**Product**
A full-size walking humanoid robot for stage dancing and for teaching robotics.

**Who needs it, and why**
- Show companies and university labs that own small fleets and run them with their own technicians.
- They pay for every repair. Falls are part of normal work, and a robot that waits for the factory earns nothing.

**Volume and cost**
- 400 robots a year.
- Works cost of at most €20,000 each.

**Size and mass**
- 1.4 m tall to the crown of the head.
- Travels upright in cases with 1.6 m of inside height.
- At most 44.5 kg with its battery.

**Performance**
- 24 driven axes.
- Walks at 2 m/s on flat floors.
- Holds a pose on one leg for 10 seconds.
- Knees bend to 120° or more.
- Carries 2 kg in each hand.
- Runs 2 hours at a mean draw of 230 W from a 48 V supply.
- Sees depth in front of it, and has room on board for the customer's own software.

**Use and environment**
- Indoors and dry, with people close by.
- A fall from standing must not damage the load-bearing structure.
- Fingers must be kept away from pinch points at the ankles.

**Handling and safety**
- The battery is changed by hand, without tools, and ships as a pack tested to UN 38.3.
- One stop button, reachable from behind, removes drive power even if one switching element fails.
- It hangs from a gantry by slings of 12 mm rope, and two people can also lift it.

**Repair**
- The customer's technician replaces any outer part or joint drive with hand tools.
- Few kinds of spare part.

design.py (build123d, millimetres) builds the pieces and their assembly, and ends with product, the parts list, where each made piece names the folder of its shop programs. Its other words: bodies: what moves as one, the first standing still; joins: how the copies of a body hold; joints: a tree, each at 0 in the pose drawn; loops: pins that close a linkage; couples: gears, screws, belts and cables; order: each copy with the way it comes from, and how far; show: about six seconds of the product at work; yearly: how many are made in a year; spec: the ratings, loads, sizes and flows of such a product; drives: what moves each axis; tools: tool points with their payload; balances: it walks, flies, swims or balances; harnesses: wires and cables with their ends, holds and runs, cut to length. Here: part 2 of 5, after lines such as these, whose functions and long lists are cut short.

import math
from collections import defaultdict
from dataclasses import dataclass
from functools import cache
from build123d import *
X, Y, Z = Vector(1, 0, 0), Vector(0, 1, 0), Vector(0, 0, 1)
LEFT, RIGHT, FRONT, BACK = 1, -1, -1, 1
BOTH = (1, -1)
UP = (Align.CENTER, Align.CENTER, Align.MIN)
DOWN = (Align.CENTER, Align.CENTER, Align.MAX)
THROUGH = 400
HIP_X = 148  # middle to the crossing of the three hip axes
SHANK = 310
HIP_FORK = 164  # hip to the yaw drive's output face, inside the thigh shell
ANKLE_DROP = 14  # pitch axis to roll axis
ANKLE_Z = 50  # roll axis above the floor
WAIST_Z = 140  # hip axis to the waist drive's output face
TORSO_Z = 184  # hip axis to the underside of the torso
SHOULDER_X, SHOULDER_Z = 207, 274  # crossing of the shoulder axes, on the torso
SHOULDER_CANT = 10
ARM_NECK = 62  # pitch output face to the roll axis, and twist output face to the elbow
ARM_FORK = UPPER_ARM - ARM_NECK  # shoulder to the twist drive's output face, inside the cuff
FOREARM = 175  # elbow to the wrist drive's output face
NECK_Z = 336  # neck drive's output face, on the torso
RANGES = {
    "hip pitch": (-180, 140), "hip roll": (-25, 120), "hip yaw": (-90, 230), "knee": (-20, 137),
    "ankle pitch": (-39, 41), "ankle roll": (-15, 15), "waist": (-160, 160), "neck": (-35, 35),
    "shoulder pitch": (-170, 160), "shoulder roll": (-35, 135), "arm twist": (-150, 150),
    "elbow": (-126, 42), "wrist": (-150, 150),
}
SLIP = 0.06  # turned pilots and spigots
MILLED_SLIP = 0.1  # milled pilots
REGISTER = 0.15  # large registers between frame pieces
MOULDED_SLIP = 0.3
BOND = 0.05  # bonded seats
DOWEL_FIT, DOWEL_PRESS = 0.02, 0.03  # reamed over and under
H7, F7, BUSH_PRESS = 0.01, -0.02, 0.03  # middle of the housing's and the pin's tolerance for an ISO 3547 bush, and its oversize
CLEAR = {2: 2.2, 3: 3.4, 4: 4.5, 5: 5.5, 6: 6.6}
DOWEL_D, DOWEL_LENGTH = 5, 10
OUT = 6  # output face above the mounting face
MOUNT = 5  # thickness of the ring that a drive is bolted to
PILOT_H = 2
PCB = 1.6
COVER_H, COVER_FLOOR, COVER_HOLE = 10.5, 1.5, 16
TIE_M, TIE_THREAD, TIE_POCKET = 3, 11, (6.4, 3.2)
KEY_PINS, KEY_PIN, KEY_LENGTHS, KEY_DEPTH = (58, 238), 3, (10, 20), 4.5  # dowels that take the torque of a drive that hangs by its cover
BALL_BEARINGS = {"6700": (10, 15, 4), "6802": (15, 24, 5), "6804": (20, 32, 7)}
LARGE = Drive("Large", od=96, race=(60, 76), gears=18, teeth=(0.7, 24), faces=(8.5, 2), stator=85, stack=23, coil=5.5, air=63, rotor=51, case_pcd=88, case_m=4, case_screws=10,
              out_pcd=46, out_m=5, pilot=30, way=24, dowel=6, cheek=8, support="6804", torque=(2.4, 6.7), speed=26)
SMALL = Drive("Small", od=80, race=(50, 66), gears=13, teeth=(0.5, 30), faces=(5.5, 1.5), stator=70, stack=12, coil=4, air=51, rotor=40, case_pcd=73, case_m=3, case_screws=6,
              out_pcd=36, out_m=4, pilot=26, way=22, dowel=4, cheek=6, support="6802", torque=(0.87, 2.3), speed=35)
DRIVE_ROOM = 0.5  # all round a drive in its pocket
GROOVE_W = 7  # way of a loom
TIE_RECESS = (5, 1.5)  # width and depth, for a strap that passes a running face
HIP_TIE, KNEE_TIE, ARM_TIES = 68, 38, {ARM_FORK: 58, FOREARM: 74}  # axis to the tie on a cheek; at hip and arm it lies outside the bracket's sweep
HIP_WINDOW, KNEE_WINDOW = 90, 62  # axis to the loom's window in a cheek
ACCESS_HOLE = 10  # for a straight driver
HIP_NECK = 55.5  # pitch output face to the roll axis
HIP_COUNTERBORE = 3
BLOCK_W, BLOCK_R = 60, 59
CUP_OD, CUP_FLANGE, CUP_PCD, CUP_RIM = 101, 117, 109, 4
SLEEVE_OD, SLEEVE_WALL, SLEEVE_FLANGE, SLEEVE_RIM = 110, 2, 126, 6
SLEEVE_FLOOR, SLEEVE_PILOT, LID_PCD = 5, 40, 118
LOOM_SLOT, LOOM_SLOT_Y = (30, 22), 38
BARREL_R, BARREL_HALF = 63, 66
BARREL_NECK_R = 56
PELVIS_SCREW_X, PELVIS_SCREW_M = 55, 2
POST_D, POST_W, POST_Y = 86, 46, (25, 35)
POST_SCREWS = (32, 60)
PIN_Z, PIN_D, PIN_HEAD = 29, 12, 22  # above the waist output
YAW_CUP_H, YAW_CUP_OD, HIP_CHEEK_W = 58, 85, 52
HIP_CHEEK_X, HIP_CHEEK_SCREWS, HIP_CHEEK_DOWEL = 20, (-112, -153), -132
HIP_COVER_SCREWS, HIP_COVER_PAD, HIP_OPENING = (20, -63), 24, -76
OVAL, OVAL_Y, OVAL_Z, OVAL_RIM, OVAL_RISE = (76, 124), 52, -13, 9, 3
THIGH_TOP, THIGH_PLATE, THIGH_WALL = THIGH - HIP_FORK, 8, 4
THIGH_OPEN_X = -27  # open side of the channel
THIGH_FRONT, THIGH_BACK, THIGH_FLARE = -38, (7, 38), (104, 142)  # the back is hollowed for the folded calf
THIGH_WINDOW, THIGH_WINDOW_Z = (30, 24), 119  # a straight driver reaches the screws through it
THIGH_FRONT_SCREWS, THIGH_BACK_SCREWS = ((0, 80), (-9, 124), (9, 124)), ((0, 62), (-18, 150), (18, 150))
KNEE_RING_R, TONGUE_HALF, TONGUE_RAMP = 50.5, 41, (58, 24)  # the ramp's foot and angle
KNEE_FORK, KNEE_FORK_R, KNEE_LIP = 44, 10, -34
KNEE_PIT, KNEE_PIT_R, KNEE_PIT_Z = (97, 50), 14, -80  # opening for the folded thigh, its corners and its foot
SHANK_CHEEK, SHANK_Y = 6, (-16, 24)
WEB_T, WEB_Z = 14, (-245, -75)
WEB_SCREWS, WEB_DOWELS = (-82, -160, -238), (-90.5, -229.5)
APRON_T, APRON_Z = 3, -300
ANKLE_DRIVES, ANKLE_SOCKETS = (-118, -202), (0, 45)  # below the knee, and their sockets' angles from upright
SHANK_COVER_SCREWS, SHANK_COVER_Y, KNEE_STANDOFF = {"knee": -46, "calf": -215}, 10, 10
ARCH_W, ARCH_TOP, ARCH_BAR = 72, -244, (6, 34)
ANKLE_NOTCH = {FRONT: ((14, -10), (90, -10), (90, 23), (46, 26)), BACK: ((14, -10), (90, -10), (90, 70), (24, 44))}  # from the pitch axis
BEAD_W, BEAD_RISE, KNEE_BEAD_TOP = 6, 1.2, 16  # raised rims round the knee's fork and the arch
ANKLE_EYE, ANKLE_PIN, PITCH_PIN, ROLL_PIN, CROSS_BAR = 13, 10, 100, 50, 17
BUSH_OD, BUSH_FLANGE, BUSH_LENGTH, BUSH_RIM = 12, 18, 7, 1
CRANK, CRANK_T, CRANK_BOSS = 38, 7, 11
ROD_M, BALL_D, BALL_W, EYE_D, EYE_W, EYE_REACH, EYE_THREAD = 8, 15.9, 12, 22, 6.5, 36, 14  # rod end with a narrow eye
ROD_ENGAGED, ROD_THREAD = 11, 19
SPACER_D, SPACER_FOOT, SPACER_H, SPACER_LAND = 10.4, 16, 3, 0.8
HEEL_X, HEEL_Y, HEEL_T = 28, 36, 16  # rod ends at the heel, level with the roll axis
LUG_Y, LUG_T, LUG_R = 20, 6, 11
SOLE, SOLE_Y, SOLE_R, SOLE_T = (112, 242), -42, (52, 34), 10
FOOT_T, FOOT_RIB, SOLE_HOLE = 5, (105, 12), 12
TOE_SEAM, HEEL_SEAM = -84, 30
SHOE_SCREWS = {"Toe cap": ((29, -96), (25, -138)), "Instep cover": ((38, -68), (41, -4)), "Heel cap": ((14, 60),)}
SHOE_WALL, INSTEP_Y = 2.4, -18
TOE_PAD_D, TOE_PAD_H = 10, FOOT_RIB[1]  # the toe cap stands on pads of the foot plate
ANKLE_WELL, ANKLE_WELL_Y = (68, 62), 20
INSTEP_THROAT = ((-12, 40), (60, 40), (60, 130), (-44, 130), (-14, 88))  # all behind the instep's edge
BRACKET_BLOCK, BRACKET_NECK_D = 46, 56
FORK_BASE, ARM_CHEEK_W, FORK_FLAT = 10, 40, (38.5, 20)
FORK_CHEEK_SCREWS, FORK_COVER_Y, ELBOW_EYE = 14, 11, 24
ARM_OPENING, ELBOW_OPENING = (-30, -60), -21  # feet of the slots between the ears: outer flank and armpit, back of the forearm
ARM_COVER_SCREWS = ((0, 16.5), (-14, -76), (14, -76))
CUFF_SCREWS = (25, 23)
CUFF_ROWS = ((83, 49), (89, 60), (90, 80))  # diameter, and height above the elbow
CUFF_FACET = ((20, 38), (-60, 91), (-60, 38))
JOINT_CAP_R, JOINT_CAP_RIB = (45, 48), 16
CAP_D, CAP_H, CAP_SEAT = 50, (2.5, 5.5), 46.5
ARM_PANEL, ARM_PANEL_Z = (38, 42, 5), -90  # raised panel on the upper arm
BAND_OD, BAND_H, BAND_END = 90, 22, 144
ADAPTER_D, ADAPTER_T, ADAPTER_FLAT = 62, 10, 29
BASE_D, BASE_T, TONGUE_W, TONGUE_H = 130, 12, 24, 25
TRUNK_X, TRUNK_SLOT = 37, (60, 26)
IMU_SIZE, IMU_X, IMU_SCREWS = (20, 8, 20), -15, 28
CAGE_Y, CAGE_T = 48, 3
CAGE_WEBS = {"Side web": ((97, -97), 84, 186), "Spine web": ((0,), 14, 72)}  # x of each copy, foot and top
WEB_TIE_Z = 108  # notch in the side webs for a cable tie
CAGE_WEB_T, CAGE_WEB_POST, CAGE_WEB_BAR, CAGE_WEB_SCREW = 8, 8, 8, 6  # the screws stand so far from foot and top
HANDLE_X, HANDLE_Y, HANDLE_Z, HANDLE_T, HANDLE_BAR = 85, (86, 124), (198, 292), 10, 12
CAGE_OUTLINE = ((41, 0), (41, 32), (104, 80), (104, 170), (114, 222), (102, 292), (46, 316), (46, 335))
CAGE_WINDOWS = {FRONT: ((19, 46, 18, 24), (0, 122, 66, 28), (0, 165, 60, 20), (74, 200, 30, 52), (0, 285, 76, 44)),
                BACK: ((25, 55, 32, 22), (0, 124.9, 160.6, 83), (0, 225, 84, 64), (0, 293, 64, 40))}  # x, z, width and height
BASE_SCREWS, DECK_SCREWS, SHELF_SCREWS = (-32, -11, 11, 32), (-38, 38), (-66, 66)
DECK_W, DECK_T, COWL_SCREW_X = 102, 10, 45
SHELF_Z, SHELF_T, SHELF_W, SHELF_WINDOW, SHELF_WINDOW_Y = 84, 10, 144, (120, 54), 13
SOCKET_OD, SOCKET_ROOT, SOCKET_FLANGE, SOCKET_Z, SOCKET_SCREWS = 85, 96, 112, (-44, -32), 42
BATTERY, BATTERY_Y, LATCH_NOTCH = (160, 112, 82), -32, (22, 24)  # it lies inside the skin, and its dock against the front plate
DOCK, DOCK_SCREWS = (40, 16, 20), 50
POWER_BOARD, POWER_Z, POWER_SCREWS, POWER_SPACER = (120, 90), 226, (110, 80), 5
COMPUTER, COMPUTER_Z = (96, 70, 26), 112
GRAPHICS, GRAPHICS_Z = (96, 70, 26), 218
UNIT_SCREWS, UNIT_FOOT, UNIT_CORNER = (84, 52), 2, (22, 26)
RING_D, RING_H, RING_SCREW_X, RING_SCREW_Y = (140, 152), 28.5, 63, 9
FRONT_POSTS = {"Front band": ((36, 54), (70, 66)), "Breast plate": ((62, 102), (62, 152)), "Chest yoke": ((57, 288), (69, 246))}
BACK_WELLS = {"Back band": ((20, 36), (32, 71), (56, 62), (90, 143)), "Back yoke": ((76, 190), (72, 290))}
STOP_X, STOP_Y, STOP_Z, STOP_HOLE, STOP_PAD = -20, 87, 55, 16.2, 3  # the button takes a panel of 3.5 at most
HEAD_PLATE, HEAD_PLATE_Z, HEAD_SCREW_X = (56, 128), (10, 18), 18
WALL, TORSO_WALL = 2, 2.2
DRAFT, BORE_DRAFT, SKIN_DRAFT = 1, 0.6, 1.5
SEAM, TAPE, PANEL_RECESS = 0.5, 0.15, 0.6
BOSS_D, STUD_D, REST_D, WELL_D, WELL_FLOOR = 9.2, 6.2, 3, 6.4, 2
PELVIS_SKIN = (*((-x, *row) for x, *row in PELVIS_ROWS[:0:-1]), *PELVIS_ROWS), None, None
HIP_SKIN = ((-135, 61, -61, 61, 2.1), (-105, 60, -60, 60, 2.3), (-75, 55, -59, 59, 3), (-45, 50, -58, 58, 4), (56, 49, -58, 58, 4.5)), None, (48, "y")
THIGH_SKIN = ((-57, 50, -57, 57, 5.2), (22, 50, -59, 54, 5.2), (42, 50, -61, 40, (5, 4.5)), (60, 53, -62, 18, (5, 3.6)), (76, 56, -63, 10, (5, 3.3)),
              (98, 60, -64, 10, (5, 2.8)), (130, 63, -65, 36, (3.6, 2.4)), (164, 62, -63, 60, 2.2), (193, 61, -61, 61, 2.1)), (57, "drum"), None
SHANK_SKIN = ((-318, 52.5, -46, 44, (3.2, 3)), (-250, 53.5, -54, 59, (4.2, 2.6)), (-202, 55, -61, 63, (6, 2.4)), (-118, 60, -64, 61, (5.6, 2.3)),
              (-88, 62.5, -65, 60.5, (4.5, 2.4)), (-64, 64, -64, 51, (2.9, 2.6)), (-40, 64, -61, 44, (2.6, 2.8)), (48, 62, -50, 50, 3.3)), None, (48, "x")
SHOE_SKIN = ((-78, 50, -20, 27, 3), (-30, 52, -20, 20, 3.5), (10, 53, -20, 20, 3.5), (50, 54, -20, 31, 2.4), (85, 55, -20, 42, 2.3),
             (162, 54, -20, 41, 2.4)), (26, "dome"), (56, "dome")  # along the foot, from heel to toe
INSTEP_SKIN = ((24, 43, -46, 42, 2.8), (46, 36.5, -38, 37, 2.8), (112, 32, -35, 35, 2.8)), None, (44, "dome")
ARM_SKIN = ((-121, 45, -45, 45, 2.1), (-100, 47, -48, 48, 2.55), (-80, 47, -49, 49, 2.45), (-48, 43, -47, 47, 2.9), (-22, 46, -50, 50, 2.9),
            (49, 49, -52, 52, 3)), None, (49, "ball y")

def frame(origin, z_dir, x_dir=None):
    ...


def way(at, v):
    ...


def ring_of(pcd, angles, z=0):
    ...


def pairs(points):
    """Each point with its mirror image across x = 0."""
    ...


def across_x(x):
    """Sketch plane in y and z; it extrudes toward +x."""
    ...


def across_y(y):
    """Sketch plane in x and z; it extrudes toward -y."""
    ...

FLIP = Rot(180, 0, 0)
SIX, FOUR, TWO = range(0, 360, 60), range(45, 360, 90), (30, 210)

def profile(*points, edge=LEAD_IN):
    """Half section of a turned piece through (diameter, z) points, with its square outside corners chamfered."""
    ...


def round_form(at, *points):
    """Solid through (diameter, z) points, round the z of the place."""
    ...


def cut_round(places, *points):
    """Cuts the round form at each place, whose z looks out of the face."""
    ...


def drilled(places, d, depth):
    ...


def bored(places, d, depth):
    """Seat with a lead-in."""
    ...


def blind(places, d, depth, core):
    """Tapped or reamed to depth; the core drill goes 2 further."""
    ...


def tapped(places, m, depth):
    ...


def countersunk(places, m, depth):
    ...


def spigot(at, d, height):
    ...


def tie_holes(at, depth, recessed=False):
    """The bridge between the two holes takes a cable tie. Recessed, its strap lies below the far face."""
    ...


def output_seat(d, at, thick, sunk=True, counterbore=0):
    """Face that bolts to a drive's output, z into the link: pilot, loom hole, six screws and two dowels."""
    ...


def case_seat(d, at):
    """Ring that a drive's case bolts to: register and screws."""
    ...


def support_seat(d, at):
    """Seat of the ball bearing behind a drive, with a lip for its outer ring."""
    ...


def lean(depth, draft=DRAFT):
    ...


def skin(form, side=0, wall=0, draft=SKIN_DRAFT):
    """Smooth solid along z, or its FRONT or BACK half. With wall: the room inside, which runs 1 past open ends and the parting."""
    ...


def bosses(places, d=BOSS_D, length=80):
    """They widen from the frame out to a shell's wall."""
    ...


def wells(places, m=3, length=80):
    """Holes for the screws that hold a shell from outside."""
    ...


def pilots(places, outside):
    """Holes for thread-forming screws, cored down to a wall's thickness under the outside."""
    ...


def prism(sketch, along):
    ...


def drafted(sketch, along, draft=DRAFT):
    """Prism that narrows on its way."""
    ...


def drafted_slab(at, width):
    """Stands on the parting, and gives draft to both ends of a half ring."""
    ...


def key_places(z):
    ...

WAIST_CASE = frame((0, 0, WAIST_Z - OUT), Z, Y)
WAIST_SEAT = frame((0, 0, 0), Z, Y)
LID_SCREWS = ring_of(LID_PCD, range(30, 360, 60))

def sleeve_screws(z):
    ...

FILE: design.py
def make_waist_sleeve():
    top, floor, bore = WAIST_Z - OUT, BLOCK_R + SLEEVE_FLOOR, SLEEVE_OD - 2 * SLEEVE_WALL
    with BuildPart() as sleeve:
        revolve(profile((SLEEVE_PILOT, BLOCK_R), (SLEEVE_FLANGE, BLOCK_R), (SLEEVE_FLANGE, floor), (SLEEVE_OD, floor), (SLEEVE_OD, top - SLEEVE_RIM),
                        (SLEEVE_FLANGE, top - SLEEVE_RIM), (SLEEVE_FLANGE, top), (bore, top), (bore, floor), (SLEEVE_PILOT, floor)), Axis.Z)
        with BuildSketch(Plane.XY.offset(BLOCK_R)):
            with Locations((0, LOOM_SLOT_Y)):
                RectangleRounded(*LOOM_SLOT, 6)
        extrude(amount=SLEEVE_FLOOR, mode=Mode.SUBTRACT)
        countersunk(sleeve_screws(floor), 5, SLEEVE_FLOOR)
        drilled([WAIST_CASE * p for p in LID_SCREWS], 3, SLEEVE_RIM)
    return sleeve.part


def make_waist_lid():
    """Carries the waist drive; drawn on its mounting face."""
    register = SLEEVE_OD - 2 * SLEEVE_WALL - REGISTER
    with BuildPart() as lid:
        revolve(profile((SMALL.seal, MOUNT), (SLEEVE_FLANGE, MOUNT), (SLEEVE_FLANGE, 0), (register, 0), (register, -PILOT_H), (register - 6, -PILOT_H),
                        (register - 6, 0), (SMALL.seal, 0)), Axis.Z)
        case_seat(SMALL, Location())
        countersunk([Pos(0, 0, MOUNT) * p for p in LID_SCREWS], 3, MOUNT)
    return lid.part


def post_screws(z):
    return [Pos(0, 0, z) * p for p in GridLocations(*POST_SCREWS, 2, 2).local_locations]


def make_waist_post():
    height, (inner, outer) = TORSO_Z - WAIST_Z, POST_Y
    with BuildPart() as post:
        Cylinder(POST_D / 2, SMALL.cheek, align=UP)
        with BuildSketch():
            with GridLocations(0, inner + outer, 1, 2):
                RectangleRounded(POST_W, outer - inner, 3)
        extrude(amount=height)
        output_seat(SMALL, WAIST_SEAT, SMALL.cheek)
        tapped(post_screws(height), 5, 10)
        drilled([frame((0, -outer, PIN_Z), -Y)], PIN_D + DOWEL_FIT, 2 * outer)
        tie_holes(POST_TIE, SMALL.cheek, recessed=True)
    return post.part


POST_TIE = frame((POST_D / 2 - 9, 0, SMALL.cheek), Z, Y)


def make_waist_pin():
    with BuildPart() as pin:
        revolve(profile((0, 3), (PIN_HEAD, 3), (PIN_HEAD, 0), (PIN_D - SLIP, 0), (PIN_D - SLIP, SEAM - 2 * POST_Y[1]), (0, SEAM - 2 * POST_Y[1])), Axis.Z)
        tapped([Pos(0, 0, 3)], 6, 8)  # for the puller
        tapped([Pos(0, 0, SEAM - 2 * POST_Y[1]) * FLIP], 6, 12)
    return pin.part


# ---------------------------------------------------------------- Brackets and forks
# Both are drawn round the joint: its axis is y and the drive's output looks to -y. A bracket's foot lies toward -x, a fork's toward -z.

def cross_case(d):
    return frame((0, OUT - d.half, 0), -Y, -X)


def cross_seat(d):
    return frame((0, -d.half, 0), -Y, X)


def cross_support(d):
    return frame((0, d.half, 0), -Y, X)


def bracket_seat(neck):
    return frame((-neck, 0, 0), X, Z)


def bracket_foot(d):
    return HIP_NECK - d.od / 2 - DRIVE_ROOM if d is LARGE else d.cheek


def inline_case(length):
    return frame((0, 0, OUT - length), -Z, -Y)


def make_bracket(d, neck):
    """Bolts to one drive's output and cradles the next, whose axis crosses it."""
    outer, block, half = d.od / 2 + 3, min(neck, HIP_NECK if d is LARGE else BRACKET_BLOCK), d.flange / 2 + 2
    with BuildPart() as bracket:
        with BuildSketch(across_y(d.half - 1)) as outline:
            Circle(outer)
            Rectangle(block, 2 * half, align=(Align.MAX, Align.CENTER))
            fillet([v for v in outline.vertices() if -block + 1 < v.X < 0], 10)
        extrude(amount=2 * d.half - 2)
        with BuildSketch(across_y(d.half - 1)):  # all but the saddle and the ring
            Circle(d.od / 2 + DRIVE_ROOM)
            with Locations((-0.4 * outer, 0)):
                Rectangle(THROUGH, THROUGH, align=(Align.MIN, Align.CENTER))
        extrude(amount=2 * d.half - 2 - MOUNT, mode=Mode.SUBTRACT)
        if neck > block:
            with Locations(bracket_seat(neck)):
                Cylinder(BRACKET_NECK_D / 2, neck - block, align=UP)
        with BuildSketch(across_x(bracket_foot(d) - neck)):
            Circle(d.eye - 1.5)
        extrude(amount=neck - d.od / 4, mode=Mode.SUBTRACT)
        with BuildSketch(across_y(d.half)):  # the loom's way to the next drive's plug
            with Locations((2 - block if d is LARGE else -block - 8, 0)):
                SlotOverall(d.od / 4, GROOVE_W, align=(Align.MIN, Align.CENTER))
        extrude(amount=d.half - d.pilot / 3 if d is LARGE else d.half / 3, mode=Mode.SUBTRACT)
        case_seat(d, cross_case(d))
        output_seat(d, bracket_seat(neck), bracket_foot(d), sunk=False, counterbore=HIP_COUNTERBORE * (d is LARGE))
        if d is SMALL:
            tapped([ELBOW_BRACKET.inverse() * at for at in cuff_screws()], 3, 7)
    return bracket.part


def loom_groove(seat, thick, window, tie_at):
    """Groove down a cheek's outer face, with a tie, to the window where the loom goes back in. The seat's -y runs along the link."""
    face = seat * Pos(0, 0, thick)
    with Locations(face * Pos(0, -window / 2, 0)):
        Box(GROOVE_W, window, thick / 2, align=DOWN, mode=Mode.SUBTRACT)
    tie_holes(face * Pos(0, -tie_at, 0), thick, recessed=tie_at < KNEE_RING_R)


def hip_cheek_holes(side, zs, y):
    return [frame((s * HIP_CHEEK_X, side * y, z), side * Y) for s in BOTH for z in zs]


def make_hip_cheek(side):
    d = LARGE
    with BuildPart() as cheek:
        with BuildSketch(across_y(side * (d.half + d.cheek / 2))) as outline:
            Circle(d.eye if side == FRONT else HIP_CHEEK_W / 2)
            Rectangle(HIP_CHEEK_W, HIP_FORK - 3, align=(Align.CENTER, Align.MAX))
            if side == FRONT:
                fillet([v for v in outline.vertices() if -d.eye < v.Y < -1], 20)
            with Locations((0, -HIP_WINDOW if side == FRONT else -HIP_FORK / 2)):
                SlotOverall(*((26, 14) if side == FRONT else (80, 26)), rotation=90, mode=Mode.SUBTRACT)
        extrude(amount=d.cheek / 2, both=True)
        if side == FRONT:
            output_seat(d, cross_seat(d), d.cheek)
            loom_groove(cross_seat(d), d.cheek, HIP_WINDOW, HIP_TIE)
        else:
            support_seat(d, cross_support(d))
        countersunk(hip_cheek_holes(side, HIP_CHEEK_SCREWS, d.half + d.cheek), 4, d.cheek)
        drilled(hip_cheek_holes(side, [HIP_CHEEK_DOWEL], d.half + d.cheek), DOWEL_D + DOWEL_FIT, d.cheek)
        drilled(hip_wells(side), 3, d.cheek)
    return cheek.part


def make_yaw_cup():
    """Foot of the hip fork; the yaw drive stands in it."""
    with BuildPart() as cup:
        with BuildSketch(Plane.XY.offset(1 - HIP_FORK)) as outline:
            Circle(YAW_CUP_OD / 2)
            Rectangle(HIP_CHEEK_W, 2 * LARGE.half)
            fillet([v for v in outline.vertices() if 1 < abs(v.Y) < LARGE.half - 1], 10)
        extrude(amount=YAW_CUP_H)
        drilled([Pos(0, 0, 1 - HIP_FORK + YAW_CUP_H)], SMALL.od + 2 * DRIVE_ROOM, YAW_CUP_H - MOUNT)
        case_seat(SMALL, inline_case(HIP_FORK))
        for side in BOTH:
            drilled(hip_cheek_holes(side, HIP_CHEEK_SCREWS, LARGE.half), 4, 12)
            drilled(hip_cheek_holes(side, [HIP_CHEEK_DOWEL], LARGE.half), DOWEL_D - DOWEL_PRESS, 12)
    return cup.part


def fork_cheek_screws(length, y):
    return [frame((k * FORK_CHEEK_SCREWS, y, SMALL.length + FORK_BASE / 2 - length), Y) for k in (-1, 0, 1)]


def fork_wells():
    return [Rot(0, 0, -90) * at for side in BOTH for at in forearm_wells(side)]


def make_arm_fork(length):
    """Output cheek and foot; the twist drive hangs under the foot by its tie screws and two dowels."""
    d, foot, (flat_x, flat_y) = SMALL, SMALL.length - length, FORK_FLAT
    eye = ELBOW_EYE if length == FOREARM else d.eye
    with BuildPart() as fork:
        with BuildSketch(across_y(-d.half)) as cheek:
            Circle(eye)
            Rectangle(2 * eye, -foot, align=(Align.CENTER, Align.MAX))
            with Locations((0, foot + FORK_BASE / 2)):
                Rectangle(2 * flat_x, FORK_BASE)
            fillet([v for v in cheek.vertices() if abs(v.X) < flat_x and v.Y < -d.eye], 10)
        extrude(amount=d.cheek)
        with BuildSketch(Plane.XY.offset(foot)) as outline:
            corners = [(d.eye + 1, -d.half - d.cheek), (flat_x, -flat_y), (flat_x, flat_y), (d.eye + 1, d.half)]
            Polygon(*corners, *((-x, y) for x, y in corners[::-1]), align=None)
        extrude(amount=FORK_BASE)
        extrude(outline.sketch, amount=THROUGH, mode=Mode.INTERSECT)
        spigot(Pos(0, 0, foot) * FLIP, COVER_HOLE - MILLED_SLIP, 1.2)
        drilled(ring_of(d.out_pcd + 8, range(0, 360, 90), foot + FORK_BASE)[3:], 20, FORK_BASE)  # lightens the foot
        drilled(ring_of(d.tie_pcd, FOUR, foot + FORK_BASE), CLEAR[TIE_M], FORK_BASE)
        drilled([inline_case(length) * at for at in key_places(d.z_back)], KEY_PIN + DOWEL_FIT, FORK_BASE)
        output_seat(d, cross_seat(d), d.cheek)
        loom_groove(cross_seat(d), d.cheek, -foot, ARM_TIES[length])
        tapped(fork_cheek_screws(length, d.half), 4, 8)
        if length == FOREARM:
            tapped(fork_wells(), 3, 7)
        else:
            drilled(arm_wells(FRONT), 3, d.cheek)
    return fork.part


def make_arm_cheek(length):
    d = SMALL
    with BuildPart() as cheek:
        with BuildSketch(across_y(d.half + d.cheek)):
            Circle(ARM_CHEEK_W / 2)
            Rectangle(ARM_CHEEK_W, length - d.length - 0.1, align=(Align.CENTER, Align.MAX))
            with Locations((0, (d.length - length) / 2)):
                SlotOverall(length - d.length - 36, ARM_CHEEK_W / 2, rotation=90, mode=Mode.SUBTRACT)
        extrude(amount=d.cheek)
        support_seat(d, cross_support(d))
        drilled(fork_cheek_screws(length, d.half + d.cheek), CLEAR[4], d.cheek)
        if length == ARM_FORK:
            drilled(arm_wells(BACK), 3, d.cheek)
    return cheek.part


def make_wrist_adapter():
    with BuildPart() as adapter:
        with BuildSketch():
            Circle(ADAPTER_D / 2)
            Rectangle(THROUGH, 2 * ADAPTER_FLAT, mode=Mode.INTERSECT)
        extrude(amount=-ADAPTER_T)
        output_seat(SMALL, FLIP, ADAPTER_T)
        tapped(hand_wells(), 3, 7)
    return adapter.part


# ---------------------------------------------------------------- Thigh and shank, drawn round the knee

THIGH_SEAT = frame((0, 0, THIGH_TOP), -Z, X)
KNEE_CASE = frame((LARGE.half - OUT, 0, 0), X, Z)
KNEE_SEAT = frame((LARGE.half, 0, 0), X, Y)
KNEE_SUPPORT = frame((-LARGE.half, 0, 0), X, Y)
THIGH_TIE = frame((THIGH_OPEN_X + 13, THIGH_FRONT + THIGH_WALL, 92), Y, -X)
THIGH_ACCESS = frame((0, THIGH_BACK[0], THIGH_FRONT_SCREWS[0][1]), Y)


def make_thigh_frame():
    """Channel from the yaw output down to the ring that carries the knee drive. A closed sleeve round the drive ties the ring to all three walls"""
    face, (low, high), (start, end) = LARGE.half - OUT, THIGH_BACK, THIGH_FLARE

    def channel(inset, top):
        return [(THIGH_FRONT + inset, 0), (low - inset, 0), (low - inset, start), (high - inset, end), (high - inset, top), (THIGH_FRONT + inset, top)]

    with BuildPart() as thigh:
        with BuildSketch(across_x(THIGH_OPEN_X)) as outline:
            Polygon(*channel(0, THIGH_TOP), align=None)
            Circle(KNEE_RING_R)
            fillet([v for v in outline.vertices() if 1 < v.Y < start + 1], 10)
        extrude(amount=face - THIGH_OPEN_X)
        with Locations(KNEE_CASE):
            Cylinder(KNEE_RING_R, MOUNT, align=UP)
        with BuildSketch(across_x(THIGH_OPEN_X)) as hollow:
            Polygon(*channel(THIGH_WALL, THIGH_TOP - THIGH_PLATE), align=None)
            Circle(KNEE_RING_R, mode=Mode.SUBTRACT)
            fillet([v for v in hollow.vertices() if v.Y > 1], 10)
        extrude(amount=face - THIGH_OPEN_X - THIGH_WALL, mode=Mode.SUBTRACT)
        with BuildSketch(across_x(THIGH_OPEN_X)):
            Circle(LARGE.od / 2 + DRIVE_ROOM)
        extrude(amount=face - THIGH_OPEN_X, mode=Mode.SUBTRACT)
        case_seat(LARGE, KNEE_CASE)
        output_seat(SMALL, THIGH_SEAT, THIGH_PLATE, sunk=False)
        drilled(thigh_bosses(FRONT), CLEAR[3], THIGH_WALL)
        drilled([THIGH_ACCESS], ACCESS_HOLE, THIGH_WALL)
        with BuildSketch(across_y(high)):
            with Locations((0, THIGH_WINDOW_Z)):
                RectangleRounded(*THIGH_WINDOW, 6)
        extrude(amount=high, mode=Mode.SUBTRACT)
        drilled(thigh_bosses(BACK), 3, THIGH_WALL + 2)
        tie_holes(THIGH_TIE, THIGH_WALL)
    return thigh.part


def web_holes(s, zs, x):
    return [frame((s * x, SHANK_Y[1] - WEB_T / 2, z), s * X) for z in zs]


def ankle_case(k):
    return frame((0, SHANK_Y[1] - MOUNT, ANKLE_DRIVES[k]), Y, Z) * Rot(0, 0, ANKLE_SOCKETS[k])


def make_shank_cheek(s):
    """Runs from knee to ankle. The one at +x bolts to the knee's output, the other carries its support bearing."""
    d, (front, back), outer = LARGE, SHANK_Y, LARGE.half + SHANK_CHEEK
    with BuildPart() as cheek:
        with BuildSketch(across_x(s * d.half)):
            Circle(d.eye)
            Polygon((-d.eye, 0), (front, WEB_Z[1] - 30), (front, WEB_Z[0]), (-ANKLE_EYE, -SHANK), (ANKLE_EYE, -SHANK), (back, WEB_Z[0]),
                    (back, WEB_Z[1]), (d.eye, 0), align=None)
            with Locations((0, -SHANK)):
                Circle(ANKLE_EYE)
            if s > 0:
                with Locations((0, -KNEE_WINDOW)):
                    SlotOverall(24, 12, rotation=90, mode=Mode.SUBTRACT)
        extrude(amount=s * SHANK_CHEEK)
        if s > 0:
            output_seat(d, KNEE_SEAT, SHANK_CHEEK)
            loom_groove(KNEE_SEAT, SHANK_CHEEK, KNEE_WINDOW, KNEE_TIE)
        else:
            with Locations(KNEE_SUPPORT):
                Cylinder(BALL_BEARINGS[d.support][1] / 2 + 5, d.cheek, align=DOWN)
            support_seat(d, KNEE_SUPPORT)
        countersunk(web_holes(s, WEB_SCREWS, outer), 5, SHANK_CHEEK)
        drilled(web_holes(s, WEB_DOWELS, outer), DOWEL_D + DOWEL_FIT, SHANK_CHEEK)
        drilled([at for side in BOTH for level in SHANK_COVER_SCREWS for at in shank_seats(level, side) if at.position.X * s > 0], 3, SHANK_CHEEK)
        bored([frame((s * d.half, 0, -SHANK), -s * X)], BUSH_OD + H7, SHANK_CHEEK)
    return cheek.part


def make_shank_web():
    """Joins the cheeks and carries both ankle drives."""
    with BuildPart() as web:
        with Locations((0, SHANK_Y[1] - WEB_T / 2, sum(WEB_Z) / 2)):
            Box(2 * LARGE.half, WEB_T, WEB_Z[1] - WEB_Z[0])
        with Locations((0, SHANK_Y[1] - WEB_T + APRON_T / 2, APRON_Z)):  # dark apron behind the arch, which keeps fingers off the rods
            Box(2 * LARGE.half, APRON_T, WEB_Z[0] - APRON_Z, align=UP)
        for k in (0, 1):
            drilled([ankle_case(k)], SMALL.od + 2 * DRIVE_ROOM, WEB_T)
            case_seat(SMALL, ankle_case(k))
        for s in BOTH:
            tapped(web_holes(s, WEB_SCREWS, LARGE.half), 5, 11)
            blind(web_holes(s, WEB_DOWELS, LARGE.half), DOWEL_D - DOWEL_PRESS, DOWEL_LENGTH / 2, DOWEL_D - 0.2)
    return web.part


def make_crank():
    """Drawn on the output face."""
    with BuildPart() as crank:
        with BuildSketch() as outline:
            Circle(SMALL.eye - 2.5)
            SlotCenterPoint((CRANK / 2, 0), (CRANK, 0), SPACER_FOOT + 2)
            fillet([v for v in outline.vertices() if SMALL.eye / 2 < v.X < CRANK - 1], 8)
        extrude(amount=CRANK_T)
        with BuildSketch():  # the arm is thicker, for the thread of the ball's screw
            SlotCenterPoint((CRANK / 2, 0), (CRANK, 0), SPACER_FOOT + 2)
            Circle(SMALL.eye - 2.5, mode=Mode.SUBTRACT)
        extrude(amount=CRANK_BOSS)
        output_seat(SMALL, CRANK_SEAT, CRANK_T)
        drilled([Pos(CRANK, 0, CRANK_BOSS)], ROD_M, CRANK_BOSS)
    return crank.part


CRANK_SEAT = Rot(0, 0, 90)


def rod_length(k):
    return SHANK + ANKLE_DROP + ANKLE_DRIVES[k]


def make_ankle_rod(k):
    """Bar with a thread at each end. The long one buckles at 9 kN; a drive gives 2.6 at most."""
    half = rod_length(k) / 2 - EYE_REACH + ROD_ENGAGED
    with BuildPart() as rod:
        revolve(profile((0, half), (ROD_M, half), (ROD_M, -half), (0, -half), edge=0.9), Axis.Z)
    return rod.part


def make_ball_spacer():
    """The wide foot takes the bending off the screw; the neck is no wider than the ball's face, so that the rod end tilts 25 degrees."""
    bore = ROD_M + 0.1
    with BuildPart() as spacer:
        revolve(profile((bore, 0), (SPACER_FOOT, 0), (SPACER_FOOT, SPACER_LAND), (SPACER_D, SPACER_H - SPACER_LAND), (SPACER_D, SPACER_H), (bore, SPACER_H), edge=0), Axis.Z)
    return spacer.part


PITCH_LOCK = frame((HEEL_X, CROSS_BAR / 2, 0), Y)  # set screws on the two pins
ROLL_LOCK = frame((0, 0, -ANKLE_DROP), X) * Pos(0, 0, CROSS_BAR / 2)


def make_ankle_cross():
    """Drawn round the pitch axis, which is x; the roll axis runs below it."""
    half_x, half_y = LARGE.half - BUSH_RIM - 0.1, LUG_Y - BUSH_RIM - 0.1
    with BuildPart() as cross:
        Box(2 * half_x, CROSS_BAR, CROSS_BAR)
        with Locations((0, 0, -ANKLE_DROP)):
            Box(CROSS_BAR, 2 * half_y, CROSS_BAR)
        fillet([e for e in cross.edges().filter_by(Axis.Z) if max(abs(e.center().X), abs(e.center().Y)) < CROSS_BAR], 6)
        drilled([frame((half_x, 0, 0), X)], ANKLE_PIN + H7, 2 * half_x)
        drilled([frame((0, half_y, -ANKLE_DROP), Y)], ANKLE_PIN + H7, 2 * half_y)
        drilled([PITCH_LOCK, ROLL_LOCK], 3, CROSS_BAR / 2)
    return cross.part


# ---------------------------------------------------------------- Foot, drawn on the floor under the ankle

HEEL_HALF = HEEL_X - BALL_W / 2 - SPACER_H
HEEL_SEATS = [frame((s * HEEL_HALF, HEEL_Y, ANKLE_Z), s * X) for s in BOTH]
ROLL_BORE = frame((0, -LUG_Y - LUG_T, ANKLE_Z), -Y)


def footprint(z):
    with BuildSketch(Plane.XY.offset(z)) as outline:
        with Locations((0, SOLE_Y)):
            Rectangle(*SOLE)
        fillet(outline.vertices().group_by(Axis.Y)[-1], SOLE_R[1])
        fillet(outline.vertices().group_by(Axis.Y)[0], SOLE_R[0])
    return outline.sketch


def make_foot_plate():
    """Backs the whole sole, so that the shoe's covers, which stand on it, carry nothing."""
    top = SOLE_T + FOOT_T
    with BuildPart() as foot:
        extrude(footprint(SOLE_T), amount=FOOT_T)
        with BuildSketch(Plane.XY.offset(top)):  # lugs of the roll pin; the rear one widens into the post of the rod ends
            with Locations((0, -LUG_Y - LUG_T / 2)):
                Rectangle(2 * LUG_R, LUG_T)
            Polygon((-LUG_R, LUG_Y), (LUG_R, LUG_Y), (HEEL_HALF, HEEL_Y - HEEL_T / 2), (-HEEL_HALF, HEEL_Y - HEEL_T / 2), align=None)
            with Locations((0, HEEL_Y)):
                Rectangle(2 * HEEL_HALF, HEEL_T)
        extrude(amount=ANKLE_Z + LUG_R - 1 - top)
        with BuildSketch(Plane.XY.offset(top)):  # rib to the toe
            with Locations((0, -LUG_Y - LUG_T)):
                Rectangle(2 * LUG_R, FOOT_RIB[0], align=(Align.CENTER, Align.MAX))
        extrude(amount=FOOT_RIB[1])
        drilled([ROLL_BORE], BUSH_OD + H7, THROUGH)
        drilled(HEEL_SEATS, ROD_M, HEEL_HALF)
        with Locations(*shoe_bosses("Toe cap")):
            Cylinder(TOE_PAD_D / 2, TOE_PAD_H, align=DOWN)
        cut_round([at for name in SHOE_SCREWS for at in shoe_bosses(name)],
                  (CLEAR[3], 0), (CLEAR[3], -WELL_FLOOR), (WELL_D, -WELL_FLOOR), (WELL_D, -FOOT_T - TOE_PAD_H), (0, -FOOT_T - TOE_PAD_H))
    return foot.part


def make_sole():
    with BuildPart() as sole:
        extrude(footprint(0), amount=SOLE_T)
        drilled([Pos(x, y, SOLE_T) for places in SHOE_SCREWS.values() for x, y in pairs(places)], SOLE_HOLE, SOLE_T)  # a driver reaches the screws of the shoe
    return sole.part


# ---------------------------------------------------------------- Torso cage and head plate

NECK_CASE = frame((0, 0, NECK_Z - OUT), Z, X)
HEAD_SEAT = frame((0, 0, 0), Z, X)
STOP = frame((STOP_X, STOP_Y, STOP_Z), Y, X)
IMU_AT = frame((IMU_X, 0, BASE_T), Z, Y)
POWER_AT = frame((0, CAGE_Y - POWER_SPACER, POWER_Z), -Y, X)
COMPUTER_AT = frame((0, -CAGE_Y - CAGE_T, COMPUTER_Z), -Y, X)
GRAPHICS_AT = frame((0, -CAGE_Y, GRAPHICS_Z), Y, -X)


def shoulder_axis(s):
    return Pos(s * SHOULDER_X, 0, SHOULDER_Z) * Rot(0, -s * SHOULDER_CANT, 0)


def shoulder_case(s):
    return shoulder_axis(s) * frame((-s * (ARM_NECK + OUT), 0, 0), s * X, -Z)


def socket_holes():
    return [frame((k * SOCKET_SCREWS / 2, s * CAGE_Y, sum(SOCKET_Z) / 2), s * Y) for s in BOTH for k in BOTH]


def cage_screws():
    """x, z and thread of each screw through a cage plate into a cross member."""
    sockets = [(shoulder_case(s) * at).position for s in BOTH for at in socket_holes()[:2]]
    return ([(x, BASE_T / 2, 5) for x in BASE_SCREWS] + [(x, SHELF_Z - SHELF_T / 2, 4) for x in SHELF_SCREWS]
            + [(p.X, p.Z, 5) for p in sockets] + [(x, NECK_Z - 1 - DECK_T / 2, 4) for x in DECK_SCREWS]
            + [(x, z, 4) for name, (xs, *_) in CAGE_WEBS.items() for x in xs for z in web_screw_heights(name)])


def web_screw_heights(name):
    _, foot, top = CAGE_WEBS[name]
    return foot + CAGE_WEB_SCREW, top - CAGE_WEB_SCREW


def handle_screws(xs):
    return [frame((x, CAGE_Y + CAGE_T, z + s * HANDLE_BAR / 2), -Y) for x in xs for s, z in zip(BOTH, HANDLE_Z)]


def imu_screws():
    return [IMU_AT * Pos(s * IMU_SCREWS / 2, 0, 0) for s in BOTH]


def edge_holes(xs, z):
    return [frame((x, s * CAGE_Y, z), s * Y) for x in xs for s in BOTH]


def corners(at, spacing, z=0):
    return [at * Pos(0, 0, z) * p for p in GridLocations(*spacing, 2, 2).local_locations]


def make_cage_plate(side):
    outer = side * (CAGE_Y + CAGE_T)

    def on_face(places):
        return [frame((at.position.X, outer, at.position.Z), side * Y) for at in places]

    with BuildPart() as plate:
        with BuildSketch(across_y(outer)) as outline:
            Polygon(*CAGE_OUTLINE, *((-x, z) for x, z in CAGE_OUTLINE[::-1]), align=None)
            fillet(outline.vertices(), 3)
            for x, z, width, height in CAGE_WINDOWS[side]:
                with Locations(*{(x, z), (-x, z)}):
                    RectangleRounded(width, height, 3, mode=Mode.SUBTRACT)
        extrude(amount=side * CAGE_T)
        for x, z, m in cage_screws():
            drilled(on_face([Pos(x, 0, z)]), CLEAR[m], CAGE_T)
        if side == FRONT:
            drilled(on_face(at for name in FRONT_POSTS for at in front_posts(name)), CLEAR[3], CAGE_T)
            drilled(on_face(corners(COMPUTER_AT, UNIT_SCREWS) + corners(GRAPHICS_AT, UNIT_SCREWS) + panel_screws()), 3, CAGE_T)
        else:
            drilled(on_face(front_posts("Chest yoke") + front_posts("Front band")[2:]), ACCESS_HOLE, CAGE_T)
            drilled(on_face(handle_screws((HANDLE_X, -HANDLE_X))), CLEAR[5], CAGE_T)
            drilled(on_face([at for name in BACK_WELLS for at in back_wells(name)] + corners(POWER_AT, POWER_SCREWS)), 3, CAGE_T)
    return plate.part


def make_cage_web(name):
    """Frame with a diagonal between the cage's plates, which keeps them from racking."""
    _, foot, top = CAGE_WEBS[name]
    width, height = 2 * (CAGE_Y - CAGE_WEB_POST), top - foot - 4 * CAGE_WEB_SCREW
    with BuildPart() as web:
        with BuildSketch(Plane.YZ) as outline:
            with Locations((0, (foot + top) / 2)):
                Rectangle(2 * CAGE_Y, top - foot)
                Rectangle(width, height, mode=Mode.SUBTRACT)
                Rectangle(math.hypot(width, height), CAGE_WEB_BAR, rotation=math.degrees(math.atan2(height, width)))
            fillet(outline.vertices(), 2)
            with Locations((CAGE_Y, WEB_TIE_Z)):
                RectangleRounded(4, TIE_RECESS[0] + 2, 1, mode=Mode.SUBTRACT)
        extrude(amount=CAGE_WEB_T / 2, both=True)
        tapped([at for z in web_screw_heights(name) for at in edge_holes([0], z)], 4, 10)
    return web.part

def make_back_handle():
    """Takes a hand or the gantry's sling, and the blow of a fall on the back; its inner bar fills the slot in the yoke"""
    (skin_y, reach), (foot, top), root_y = HANDLE_Y, HANDLE_Z, CAGE_Y + CAGE_T
    gap, behind = top - foot - 2 * HANDLE_BAR, (Align.MIN, Align.CENTER)
    with BuildPart() as handle:
        with BuildSketch(Plane.YZ) as outline:
            with Locations((root_y, (foot + top) / 2)):
                Rectangle(reach - root_y, top - foot, align=behind)
            fillet(outline.vertices().group_by(Axis.X)[-1], HANDLE_BAR + 8)
            with Locations((skin_y, (foot + top) / 2)):
                RectangleRounded(reach - HANDLE_BAR - skin_y, gap, 8, align=behind, mode=Mode.SUBTRACT)
            with Locations((0, (foot + top) / 2)):
                RectangleRounded(skin_y - HANDLE_T, gap, 8, align=behind, mode=Mode.SUBTRACT)
        extrude(amount=HANDLE_T / 2, both=True)
        tapped(handle_screws([0]), 5, 15)
    return handle.part


def make_torso_base():
    with BuildPart() as base:
        with BuildSketch():
            Circle(BASE_D / 2)
            Rectangle(2 * RING_SCREW_X, 2 * CAGE_Y, mode=Mode.INTERSECT)
            with GridLocations(2 * TRUNK_X, 0, 2, 1):  # ways for the trunk loom and the cooling air
                SlotOverall(*TRUNK_SLOT, rotation=90, mode=Mode.SUBTRACT)
        extrude(amount=BASE_T)
        Box(TONGUE_W, 2 * POST_Y[0] - 0.1, TONGUE_H, align=DOWN)
        drilled([frame((0, -POST_Y[0], WAIST_Z + PIN_Z - TORSO_Z), -Y)], PIN_D + DOWEL_FIT, 2 * POST_Y[0])
        drilled(post_screws(BASE_T), CLEAR[5], BASE_T)
        tapped(edge_holes(BASE_SCREWS, BASE_T / 2), 5, 10)
        tapped(imu_screws(), 3, 7)
        tapped([Rot(0, 0, a) * at for a in (0, 180) for at in ring_wells()], 3, 7)
    return base.part


def make_shoulder_socket():
    """Holds a shoulder pitch drive between the cage plates; drawn on that drive's mounting face."""
    bore, (back, front) = SMALL.od + 2 * DRIVE_ROOM, SOCKET_Z
    with BuildPart() as socket:
        revolve(profile((SMALL.seal, MOUNT), (SOCKET_OD, MOUNT), (SOCKET_OD, -4), (SOCKET_ROOT, front), (SOCKET_FLANGE, front), (SOCKET_FLANGE, back),
                        (bore, back), (bore, 0), (SMALL.seal, 0)), Axis.Z)
        Box(THROUGH, 2 * CAGE_Y, THROUGH, mode=Mode.INTERSECT)
        case_seat(SMALL, Location())
        drilled(socket_holes(), 5, 18)
    return socket.part


def make_neck_deck():
    top = NECK_Z - 1
    with BuildPart() as deck:
        with BuildSketch(Plane.XY.offset(top)):
            RectangleRounded(DECK_W, 2 * CAGE_Y, 5)
        extrude(amount=-DECK_T)
        drilled([NECK_CASE], SMALL.od + 2 * DRIVE_ROOM, DECK_T)
        case_seat(SMALL, NECK_CASE)
        tapped(edge_holes(DECK_SCREWS, top - DECK_T / 2), 4, 10)
        drilled(cowl_wells(), 3, DECK_T)
    return deck.part


def dock_screws(z):
    return [Pos(s * DOCK_SCREWS / 2, BATTERY_Y - DOCK[1] / 2, z) for s in BOTH]


def make_battery_shelf():
    with BuildPart() as shelf:
        with BuildSketch(Plane.XY.offset(SHELF_Z)):
            RectangleRounded(SHELF_W, 2 * CAGE_Y, 3)
            with Locations((0, SHELF_WINDOW_Y)):
                RectangleRounded(*SHELF_WINDOW, 8, mode=Mode.SUBTRACT)
        extrude(amount=-SHELF_T)
        tapped(edge_holes(SHELF_SCREWS, SHELF_Z - SHELF_T / 2), 4, 10)
        drilled(dock_screws(SHELF_Z), 3, SHELF_T)
    return shelf.part


def make_head_plate():
    low, top = HEAD_PLATE_Z
    with BuildPart() as plate:
        Cylinder(SMALL.flange / 2, low, align=UP)
        with BuildSketch(Plane.XY.offset(low)):
            RectangleRounded(*HEAD_PLATE, 3)
            with GridLocations(0, 84, 1, 2):
                SlotOverall(40, 20, mode=Mode.SUBTRACT)
        extrude(amount=top - low)
        output_seat(SMALL, HEAD_SEAT, top)
        tapped(helmet_wells(FRONT) + helmet_wells(BACK), 3, 7)
    return plate.part


def make_power_board():
    with BuildPart() as board:
        with BuildSketch():
            Rectangle(*POWER_BOARD)
            with GridLocations(*POWER_SCREWS, 2, 2):
                Circle(1.6, mode=Mode.SUBTRACT)
        extrude(amount=PCB)
    return board.part


# ---------------------------------------------------------------- Shells and covers, all moulded

def pelvis_wells(side):
    return [frame((s * PELVIS_SCREW_X, side * CUP_OD / 2, 0), side * Y) for s in BOTH]


PELVIS_LOFT = frame((0, 0, 0), X, Y)


def pelvis_skin(wall=0):
    return skin(PELVIS_SKIN, 0, wall, draft=0).moved(PELVIS_LOFT)


def pelvis_neck():
    """The waist's flange, and the pelvis block under it."""
    top, bore = BLOCK_R - SEAM, 2 * BARREL_NECK_R
    return round_form(Rot(0, 0, 90), (THROUGH, 2 * top), (THROUGH, top), (bore, top), (bore, top - 4), (0, top - 4))


def make_pelvis_cover():
    """Front half of the T, whose neck blends into the barrel over the hip drives; the back one is the same piece."""
    with BuildPart() as cover:
        add(pelvis_skin())
        add(pelvis_skin(WALL).cut(*bosses(pelvis_wells(FRONT))), mode=Mode.SUBTRACT)
        split(bisect_by=Plane.XZ)
        add(pelvis_neck(), mode=Mode.SUBTRACT)
        wells(pelvis_wells(FRONT), PELVIS_SCREW_M)
    return cover.part


def hip_wells(side):
    return [frame((x, side * (LARGE.half + LARGE.cheek), z), side * Y) for x, z in pairs([HIP_COVER_SCREWS])]


def hip_oval(inset, narrows=FRONT):
    """Its drafted wall has the oval's size where it meets the cover."""
    half = 12
    inset -= lean(half)
    with BuildSketch(across_y(-OVAL_Y - narrows * half)) as oval:
        with Locations((0, OVAL_Z)):
            SlotOverall(OVAL[1] - 2 * inset, OVAL[0] - 2 * inset, rotation=90)
    return drafted(oval, Y * narrows * 2 * half)


def make_hip_trim():
    """Oval rim that hides the cover's screws."""
    with BuildPart() as trim:
        add(skin(HIP_SKIN, FRONT, -OVAL_RISE - 0.4) & hip_oval(0).cut(hip_oval(OVAL_RIM - MOULDED_SLIP, BACK)))
        add(skin(HIP_SKIN, FRONT, -TAPE), mode=Mode.SUBTRACT)
    return trim.part


def rolled_in(side, joint):
    """Its z looks along the pitch axis to the robot's middle when the limb is rolled fully inward."""
    return Rot(0, side * RANGES[joint][0], 0) * frame((0, 0, 0), -side * X, Y)


def hip_notches(side):
    """The roll drive and its bracket swing in the first; the second clears the pelvis"""
    with BuildSketch(across_x(-THROUGH / 2)) as slot:
        with Locations((0, HIP_OPENING)):
            RectangleRounded(2 * LARGE.half, THROUGH, 30, align=(Align.CENTER, Align.MIN))
    end, barrel = CUP_OD + 7, 2 * BARREL_R + 4
    return [prism(slot, X * THROUGH), round_form(rolled_in(side, "hip roll"), (end, HIP_NECK), (barrel, HIP_X - BARREL_HALF), (barrel, HIP_X), (0, HIP_X))]


def make_hip_cover(side):
    """Front half of that hip, with the raised oval; it is also the back half of the other."""
    rest = [cross_seat(LARGE) * Pos(0, HIP_COVER_PAD, LARGE.cheek)]
    with BuildPart() as cover:
        add(skin(HIP_SKIN, FRONT))
        add(skin(HIP_SKIN, FRONT, -BEAD_RISE) & hip_oval(OVAL_RIM))
        add(skin(HIP_SKIN, FRONT, WALL).cut(*bosses(hip_wells(FRONT)), *bosses(rest, REST_D)), mode=Mode.SUBTRACT)
        add(hip_notches(side), mode=Mode.SUBTRACT)
        wells(hip_wells(FRONT))
    return cover.part


def thigh_bosses(side):
    if side == FRONT:
        return [frame((x, THIGH_FRONT, z), -Y) for x, z in THIGH_FRONT_SCREWS]
    return [frame((x, THIGH_BACK[z > THIGH_FLARE[1]], z), Y) for x, z in THIGH_BACK_SCREWS]


def thigh_flats(side, grow=0):
    """Both sides of the knee tongue, as far as the shank's ears sweep, and their ramps up to the thigh's bulge."""
    x, (foot, slope) = TONGUE_HALF - grow, TONGUE_RAMP
    foot += grow * math.tan(math.radians(slope / 2))
    with BuildSketch(across_y(100)) as flat:
        Polygon((x, -80), (x + 40, -80), (x + 40, foot + 40 / math.tan(math.radians(slope))), (x, foot), align=None)
    one = prism(flat, -Y * 200).rotate(Axis((x, side * KNEE_RING_R / 2, 0), Z), side * DRAFT)
    return one, one.mirror(Plane.YZ)


def knee_eye(side):
    return Solid.make_cylinder(KNEE_RING_R + SEAM, THROUGH, Plane((-THROUGH / 2, 0, 0), -side * Y, X))


def make_thigh_shell(side):
    with BuildPart() as shell:
        add(skin(THIGH_SKIN, side).cut(*thigh_flats(side)))
        add(skin(THIGH_SKIN, side, WALL).cut(*thigh_flats(side, WALL), *bosses(thigh_bosses(side), STUD_D if side == FRONT else BOSS_D)), mode=Mode.SUBTRACT)
        add(knee_eye(side), mode=Mode.SUBTRACT)
        if side == FRONT:
            pilots(thigh_bosses(side), skin(THIGH_SKIN, side))
        else:
            wells(thigh_bosses(side))
    return shell.part


def shank_seats(level, side):
    """Where the FRONT or BACK shell is screwed to the cheeks."""
    return [frame((s * (LARGE.half + SHANK_CHEEK), side * SHANK_COVER_Y, SHANK_COVER_SCREWS[level]), s * X) for s in BOTH]


def shank_wells(side):
    return [at * Pos(0, 0, KNEE_STANDOFF) for at in shank_seats("knee", side)] + shank_seats("calf", side)


def shank_pads(side):
    """Seats of the screws, which run on along the pull until they fade into the wall."""
    pads = []
    for at in shank_wells(side):
        with BuildSketch(Plane(at.position, side * Y, way(at, Z))) as pad:
            Polygon((-5, -4), (70, -6), (70, 6), (-5, 4), align=None)
        pads.append(prism(pad, way(at, Z) * 20))
    return pads


def shank_beads():
    """Outlines of the raised rims round the knee's fork and the arch."""
    with BuildSketch(across_y(-20)) as beads:
        with Locations((0, KNEE_LIP - BEAD_W)):
            Rectangle(2 * (KNEE_FORK + BEAD_W), KNEE_BEAD_TOP - KNEE_LIP + BEAD_W, align=(Align.CENTER, Align.MIN))
        fillet(beads.vertices().group_by(Axis.Y)[0], KNEE_FORK_R + BEAD_W)
        with Locations((0, ARCH_TOP - 100)):
            SlotOverall(200 + 2 * BEAD_W, ARCH_W + 2 * BEAD_W, rotation=90)
    return [Solid.extrude(face, -Y * 60) for face in beads.sketch.faces()]


def shank_notch(side):
    """The foot rises in front, and the heel behind."""
    with BuildSketch(across_x(-THROUGH / 2)) as notch:
        Polygon(*[(side * y, z - SHANK) for y, z in ANKLE_NOTCH[side]][::side], align=None)
    return prism(notch, X * THROUGH)


def make_shank_shell(side):
    """Shin or calf, in one piece from the knee's ears to the ankle."""
    with BuildPart() as shell:
        add(skin(SHANK_SKIN, side))
        if side == FRONT:
            add([skin(SHANK_SKIN, FRONT, -BEAD_RISE) & bead for bead in shank_beads()])
        add(skin(SHANK_SKIN, side, WALL).cut(*shank_pads(side)), mode=Mode.SUBTRACT)
        if side == FRONT:  # a rib behind the arch's bar makes it thicker than its rim
            with BuildSketch(across_y(-20), mode=Mode.PRIVATE) as bar:
                with Locations((0, ARCH_TOP)):
                    SlotOverall(2 * ARCH_BAR[1] - 4, WALL, rotation=90)
            add((prism(bar, -Y * 60) & skin(SHANK_SKIN, FRONT, WALL / 2)) - skin(SHANK_SKIN, FRONT, 2 * WALL))
        with BuildSketch(Plane.XZ):
            with Locations((0, KNEE_LIP if side == FRONT else KNEE_PIT_Z + KNEE_PIT_R)):  # fork round the knee tongue
                RectangleRounded(2 * KNEE_FORK, THROUGH, KNEE_FORK_R if side == FRONT else KNEE_PIT_R, align=(Align.CENTER, Align.MIN))
            if side == FRONT:
                with Locations((0, ARCH_TOP - 100)):  # arch over the instep, with its middle bar
                    SlotOverall(200, ARCH_W, rotation=90)
                with Locations((0, ARCH_TOP)):
                    SlotOverall(2 * ARCH_BAR[1], ARCH_BAR[0], rotation=90, mode=Mode.SUBTRACT)
            else:
                with Locations((0, KNEE_PIT_Z)):
                    RectangleRounded(*KNEE_PIT, KNEE_PIT_R, align=(Align.CENTER, Align.MIN))
        extrude(amount=THROUGH, both=True, mode=Mode.SUBTRACT)
        add(shank_notch(side), mode=Mode.SUBTRACT)
        wells(shank_wells(side))
    return shell.part


SHOE = Pos(0, 0, SOLE_T + FOOT_T) * Rot(90, 0, 0)
SHOE_SPANS = {"Toe cap": (-THROUGH, TOE_SEAM), "Instep cover": (TOE_SEAM + SEAM, HEEL_SEAM), "Heel cap": (HEEL_SEAM + SEAM, THROUGH)}


def shoe_bosses(name):
    return [Pos(x, y, SOLE_T + FOOT_T + TOE_PAD_H * (name == "Toe cap")) for x, y in pairs(SHOE_SCREWS[name])]


def shoe_skin(name, wall=0):
    """The instep rises into the shank's arch as a dome round the pitch axis."""
    shoe = skin(SHOE_SKIN, BACK, wall).moved(SHOE)
    return shoe.fuse(skin(INSTEP_SKIN, 0, wall, draft=0).moved(Pos(0, INSTEP_Y, 0))) if name == "Instep cover" else shoe


def ankle_openings(name):
    """For the cross, the cheeks and the rod ends."""
    with BuildSketch(Plane.XY.offset(ANKLE_Z + 20)) as well:
        with Locations((0, ANKLE_WELL_Y)):
            RectangleRounded(*ANKLE_WELL, 8)
    with BuildSketch(across_x(-THROUGH / 2)) as throat:
        Polygon(*INSTEP_THROAT, align=None)
        fillet(throat.vertices().sort_by(Axis((0, 0, 0), (1, 1, 0)))[0], 10)
    return [drafted(well, -Z * (ANKLE_Z + 20))] + [prism(throat, X * THROUGH)] * (name == "Instep cover")


def make_shoe_piece(name):
    """Toe cap, instep cover or heel cap."""
    y0, y1 = SHOE_SPANS[name]
    with BuildPart() as piece:
        add(shoe_skin(name))
        add(shoe_skin(name, SHOE_WALL).cut(*bosses(shoe_bosses(name), STUD_D)), mode=Mode.SUBTRACT)
        with Locations((0, (y0 + y1) / 2, 0)):
            Box(THROUGH, y1 - y0, THROUGH, mode=Mode.INTERSECT)
        for opening in ankle_openings(name):
            add(opening, mode=Mode.SUBTRACT)
        pilots(shoe_bosses(name), shoe_skin(name))
    return piece.part


def arm_wells(side):
    """In the cheek on that side: one under the shoulder cap, and two under the panel."""
    return [frame((x, side * (SMALL.half + SMALL.cheek), z), side * Y) for x, z in ARM_COVER_SCREWS]


CAP_AT = frame((0, -CAP_SEAT, 0), -Y)


def arm_notch(side):
    """The joint's cap swings between the ears. The outer flank is closed up to it; the armpit clears bracket and socket."""
    notches = []
    for toward, foot in zip((side, -side), ARM_OPENING):
        with BuildSketch(across_x(-toward)) as slot:
            with Locations((0, foot)):
                RectangleRounded(2 * SMALL.half, THROUGH, 4 if toward == side else 14, align=(Align.CENTER, Align.MIN))
        notches.append(prism(slot, X * toward * THROUGH))
    return notches[0].fuse(notches[1])


def armpit(side, grow=0):
    """Dish that the shoulder's socket lies in when the arm is rolled fully inward"""
    mouth, foot, room = ARM_NECK + OUT + 3 - grow / 2, ARM_NECK + OUT - SOCKET_Z[1], 2 * (SEAM + grow)
    return round_form(rolled_in(side, "shoulder roll"), (SOCKET_OD + room, ARM_NECK - grow), (SOCKET_OD + room, mouth), (SOCKET_ROOT + room, foot + grow), (0, foot + grow))


def arm_panel_outline(grow):
    with BuildSketch(across_y(-SMALL.half)) as panel:
        with Locations((0, ARM_PANEL_Z)):
            RectangleRounded(ARM_PANEL[0] + 2 * grow, ARM_PANEL[1] + 2 * grow, ARM_PANEL[2] + grow)
    return prism(panel, -Y * 30)


def make_arm_cover(side):
    """Front half of that shoulder's ball and upper arm; it is also the back half of the other."""
    seat = CAP_D + 2 * MOULDED_SLIP
    with BuildPart() as cover:
        add(skin(ARM_SKIN, FRONT))
        add(arm_panel_outline(MOULDED_SLIP) - skin(ARM_SKIN, FRONT, PANEL_RECESS), mode=Mode.SUBTRACT)
        add(skin(ARM_SKIN, FRONT, WALL).cut(*bosses([CAP_AT * Pos(0, 0, -WALL)], 2 * CAP_D)).cut(*bosses(arm_wells(FRONT))), mode=Mode.SUBTRACT)
        add([arm_notch(side), armpit(side, WALL + TAPE)], mode=Mode.SUBTRACT)
        cut_round([CAP_AT], (seat + 1, 10), (seat, 0), (0, 0))
        wells(arm_wells(FRONT))
    return cover.part


def make_armpit_cover():
    """Closes the upper arm on the side of the body; drawn on the left arm."""
    with BuildPart() as cover:
        add(skin(ARM_SKIN) & armpit(LEFT, WALL))
        add(armpit(LEFT), mode=Mode.SUBTRACT)
        split(bisect_by=Plane.XY.offset(ARM_OPENING[1]), keep=Keep.BOTTOM)
    return cover.part


def make_arm_panel():
    """Lies in a recess of the upper arm's cover, over its screws."""
    with BuildPart() as panel:
        add(skin(ARM_SKIN, FRONT, -BEAD_RISE) & arm_panel_outline(0))
        add(skin(ARM_SKIN, FRONT, PANEL_RECESS - TAPE), mode=Mode.SUBTRACT)
    return panel.part


def make_shoulder_cap():
    r, (rim, crown) = CAP_D / 2, CAP_H
    with BuildPart() as cap:
        with BuildSketch(Plane.XZ):
            with BuildLine():
                TangentArc((0, crown), (r - lean(rim), rim), tangent=(1, 0))
                Polyline((r - lean(rim), rim), (r, 0), (r - 3, 0), (r - 3.2, rim - 1.2))
                TangentArc((0, crown - WALL), (r - 3.2, rim - 1.2), tangent=(1, 0))
                Line((0, crown - WALL), (0, crown))
            make_face()
        revolve(axis=Axis.Z)
    return cap.part


def make_joint_cap():
    """Half barrel that rounds off shoulder and elbow between their ears; drawn on the bracket, whose ring and drive it lies on."""
    half, land, seat, (edge, crown) = SMALL.half - 1, SMALL.half - 1 - MOUNT, SMALL.od / 2 + 3 + BOND, JOINT_CAP_R
    rib = SMALL.od / 2 + BOND
    with BuildPart() as cap:
        with BuildSketch(Plane.ZY):
            with BuildLine():
                ThreePointArc((edge, -half), (crown, 0), (edge, half))
                Polyline((edge, half), (seat, half), (seat, land))
                ThreePointArc((seat, land), (crown - WALL, 0), (seat, -land))
                Polyline((seat, -land), (seat, -half), (edge, -half))
            make_face()
            Polygon((rib, JOINT_CAP_RIB - 0.5), (edge + 1, JOINT_CAP_RIB - 0.8), (edge + 1, JOINT_CAP_RIB + 0.8), (rib, JOINT_CAP_RIB + 0.5), align=None)
        revolve(axis=Axis.Y, revolution_arc=180)
        add(drafted_slab(frame((0, 0, 0), X, Y), 2 * half), mode=Mode.INTERSECT)
    return cap.part


BAND_TOP_Z = BAND_END + OUT - ARM_FORK


def make_arm_band():
    """Ring over the gear housing of the twist drive."""
    top, foot, bore, slope = BAND_TOP_Z, BAND_TOP_Z - BAND_H, SMALL.od + MOULDED_SLIP, 2 * lean(BAND_H)
    with BuildPart() as band:
        revolve(profile((bore, top), (BAND_OD - slope, top), (BAND_OD, foot), (BAND_OD - 2 * WALL, foot), (BAND_OD - 2 * WALL - slope, top - 4),
                        (bore, top - 3), edge=0), Axis.Z)
    return band.part


def cuff_screws():
    return [Pos(s * CUFF_SCREWS[0], s * CUFF_SCREWS[1], BRACKET_BLOCK) for s in BOTH]


def cuff_form(inset):
    """The cup, or with inset its room; the forearm's ears sweep past two facets in front."""
    (low, foot), (middle, waist), (high, top) = CUFF_ROWS
    cup = round_form(Location(), (low - 2 * inset, foot + inset), (middle - 2 * inset, waist + inset / 4), (high - 2 * inset, top + inset), (0, top + inset))
    with BuildSketch(across_x(SMALL.half - SEAM - inset)) as swept:
        Polygon(*((y, z + 1.25 * inset) for y, z in CUFF_FACET), align=None)
    facet = prism(swept, X * 30).rotate(Axis((SMALL.half, 0, top - 12), Y), DRAFT)
    return cup.cut(facet, facet.mirror(Plane.YZ))


def cuff_room():
    """The twist drive's housing turns in it."""
    bore = SMALL.od + 2 * SEAM
    return round_form(Pos(0, 0, ARM_NECK + OUT - SEAM), (bore + 2 * lean(20), 20), (bore, 0.8), (bore - 1.6, 0), (0, 0))


def make_elbow_cuff():
    with BuildPart() as cuff:
        add(cuff_form(0))
        add(bosses(cuff_screws(), length=CUFF_ROWS[0][1] + 1 - BRACKET_BLOCK))
        add(cuff_form(WALL), mode=Mode.SUBTRACT)
        Cylinder(BRACKET_NECK_D / 2 + MOULDED_SLIP, THROUGH, mode=Mode.SUBTRACT)
        add(cuff_room(), mode=Mode.SUBTRACT)
        wells(cuff_screws(), length=8)
    return cuff.part


def forearm_wells(side):
    """In the foot of the fork."""
    return [frame((s * FORK_COVER_Y, side * FORK_FLAT[0], SMALL.length + FORK_BASE / 2 - FOREARM), side * Y) for s in BOTH]
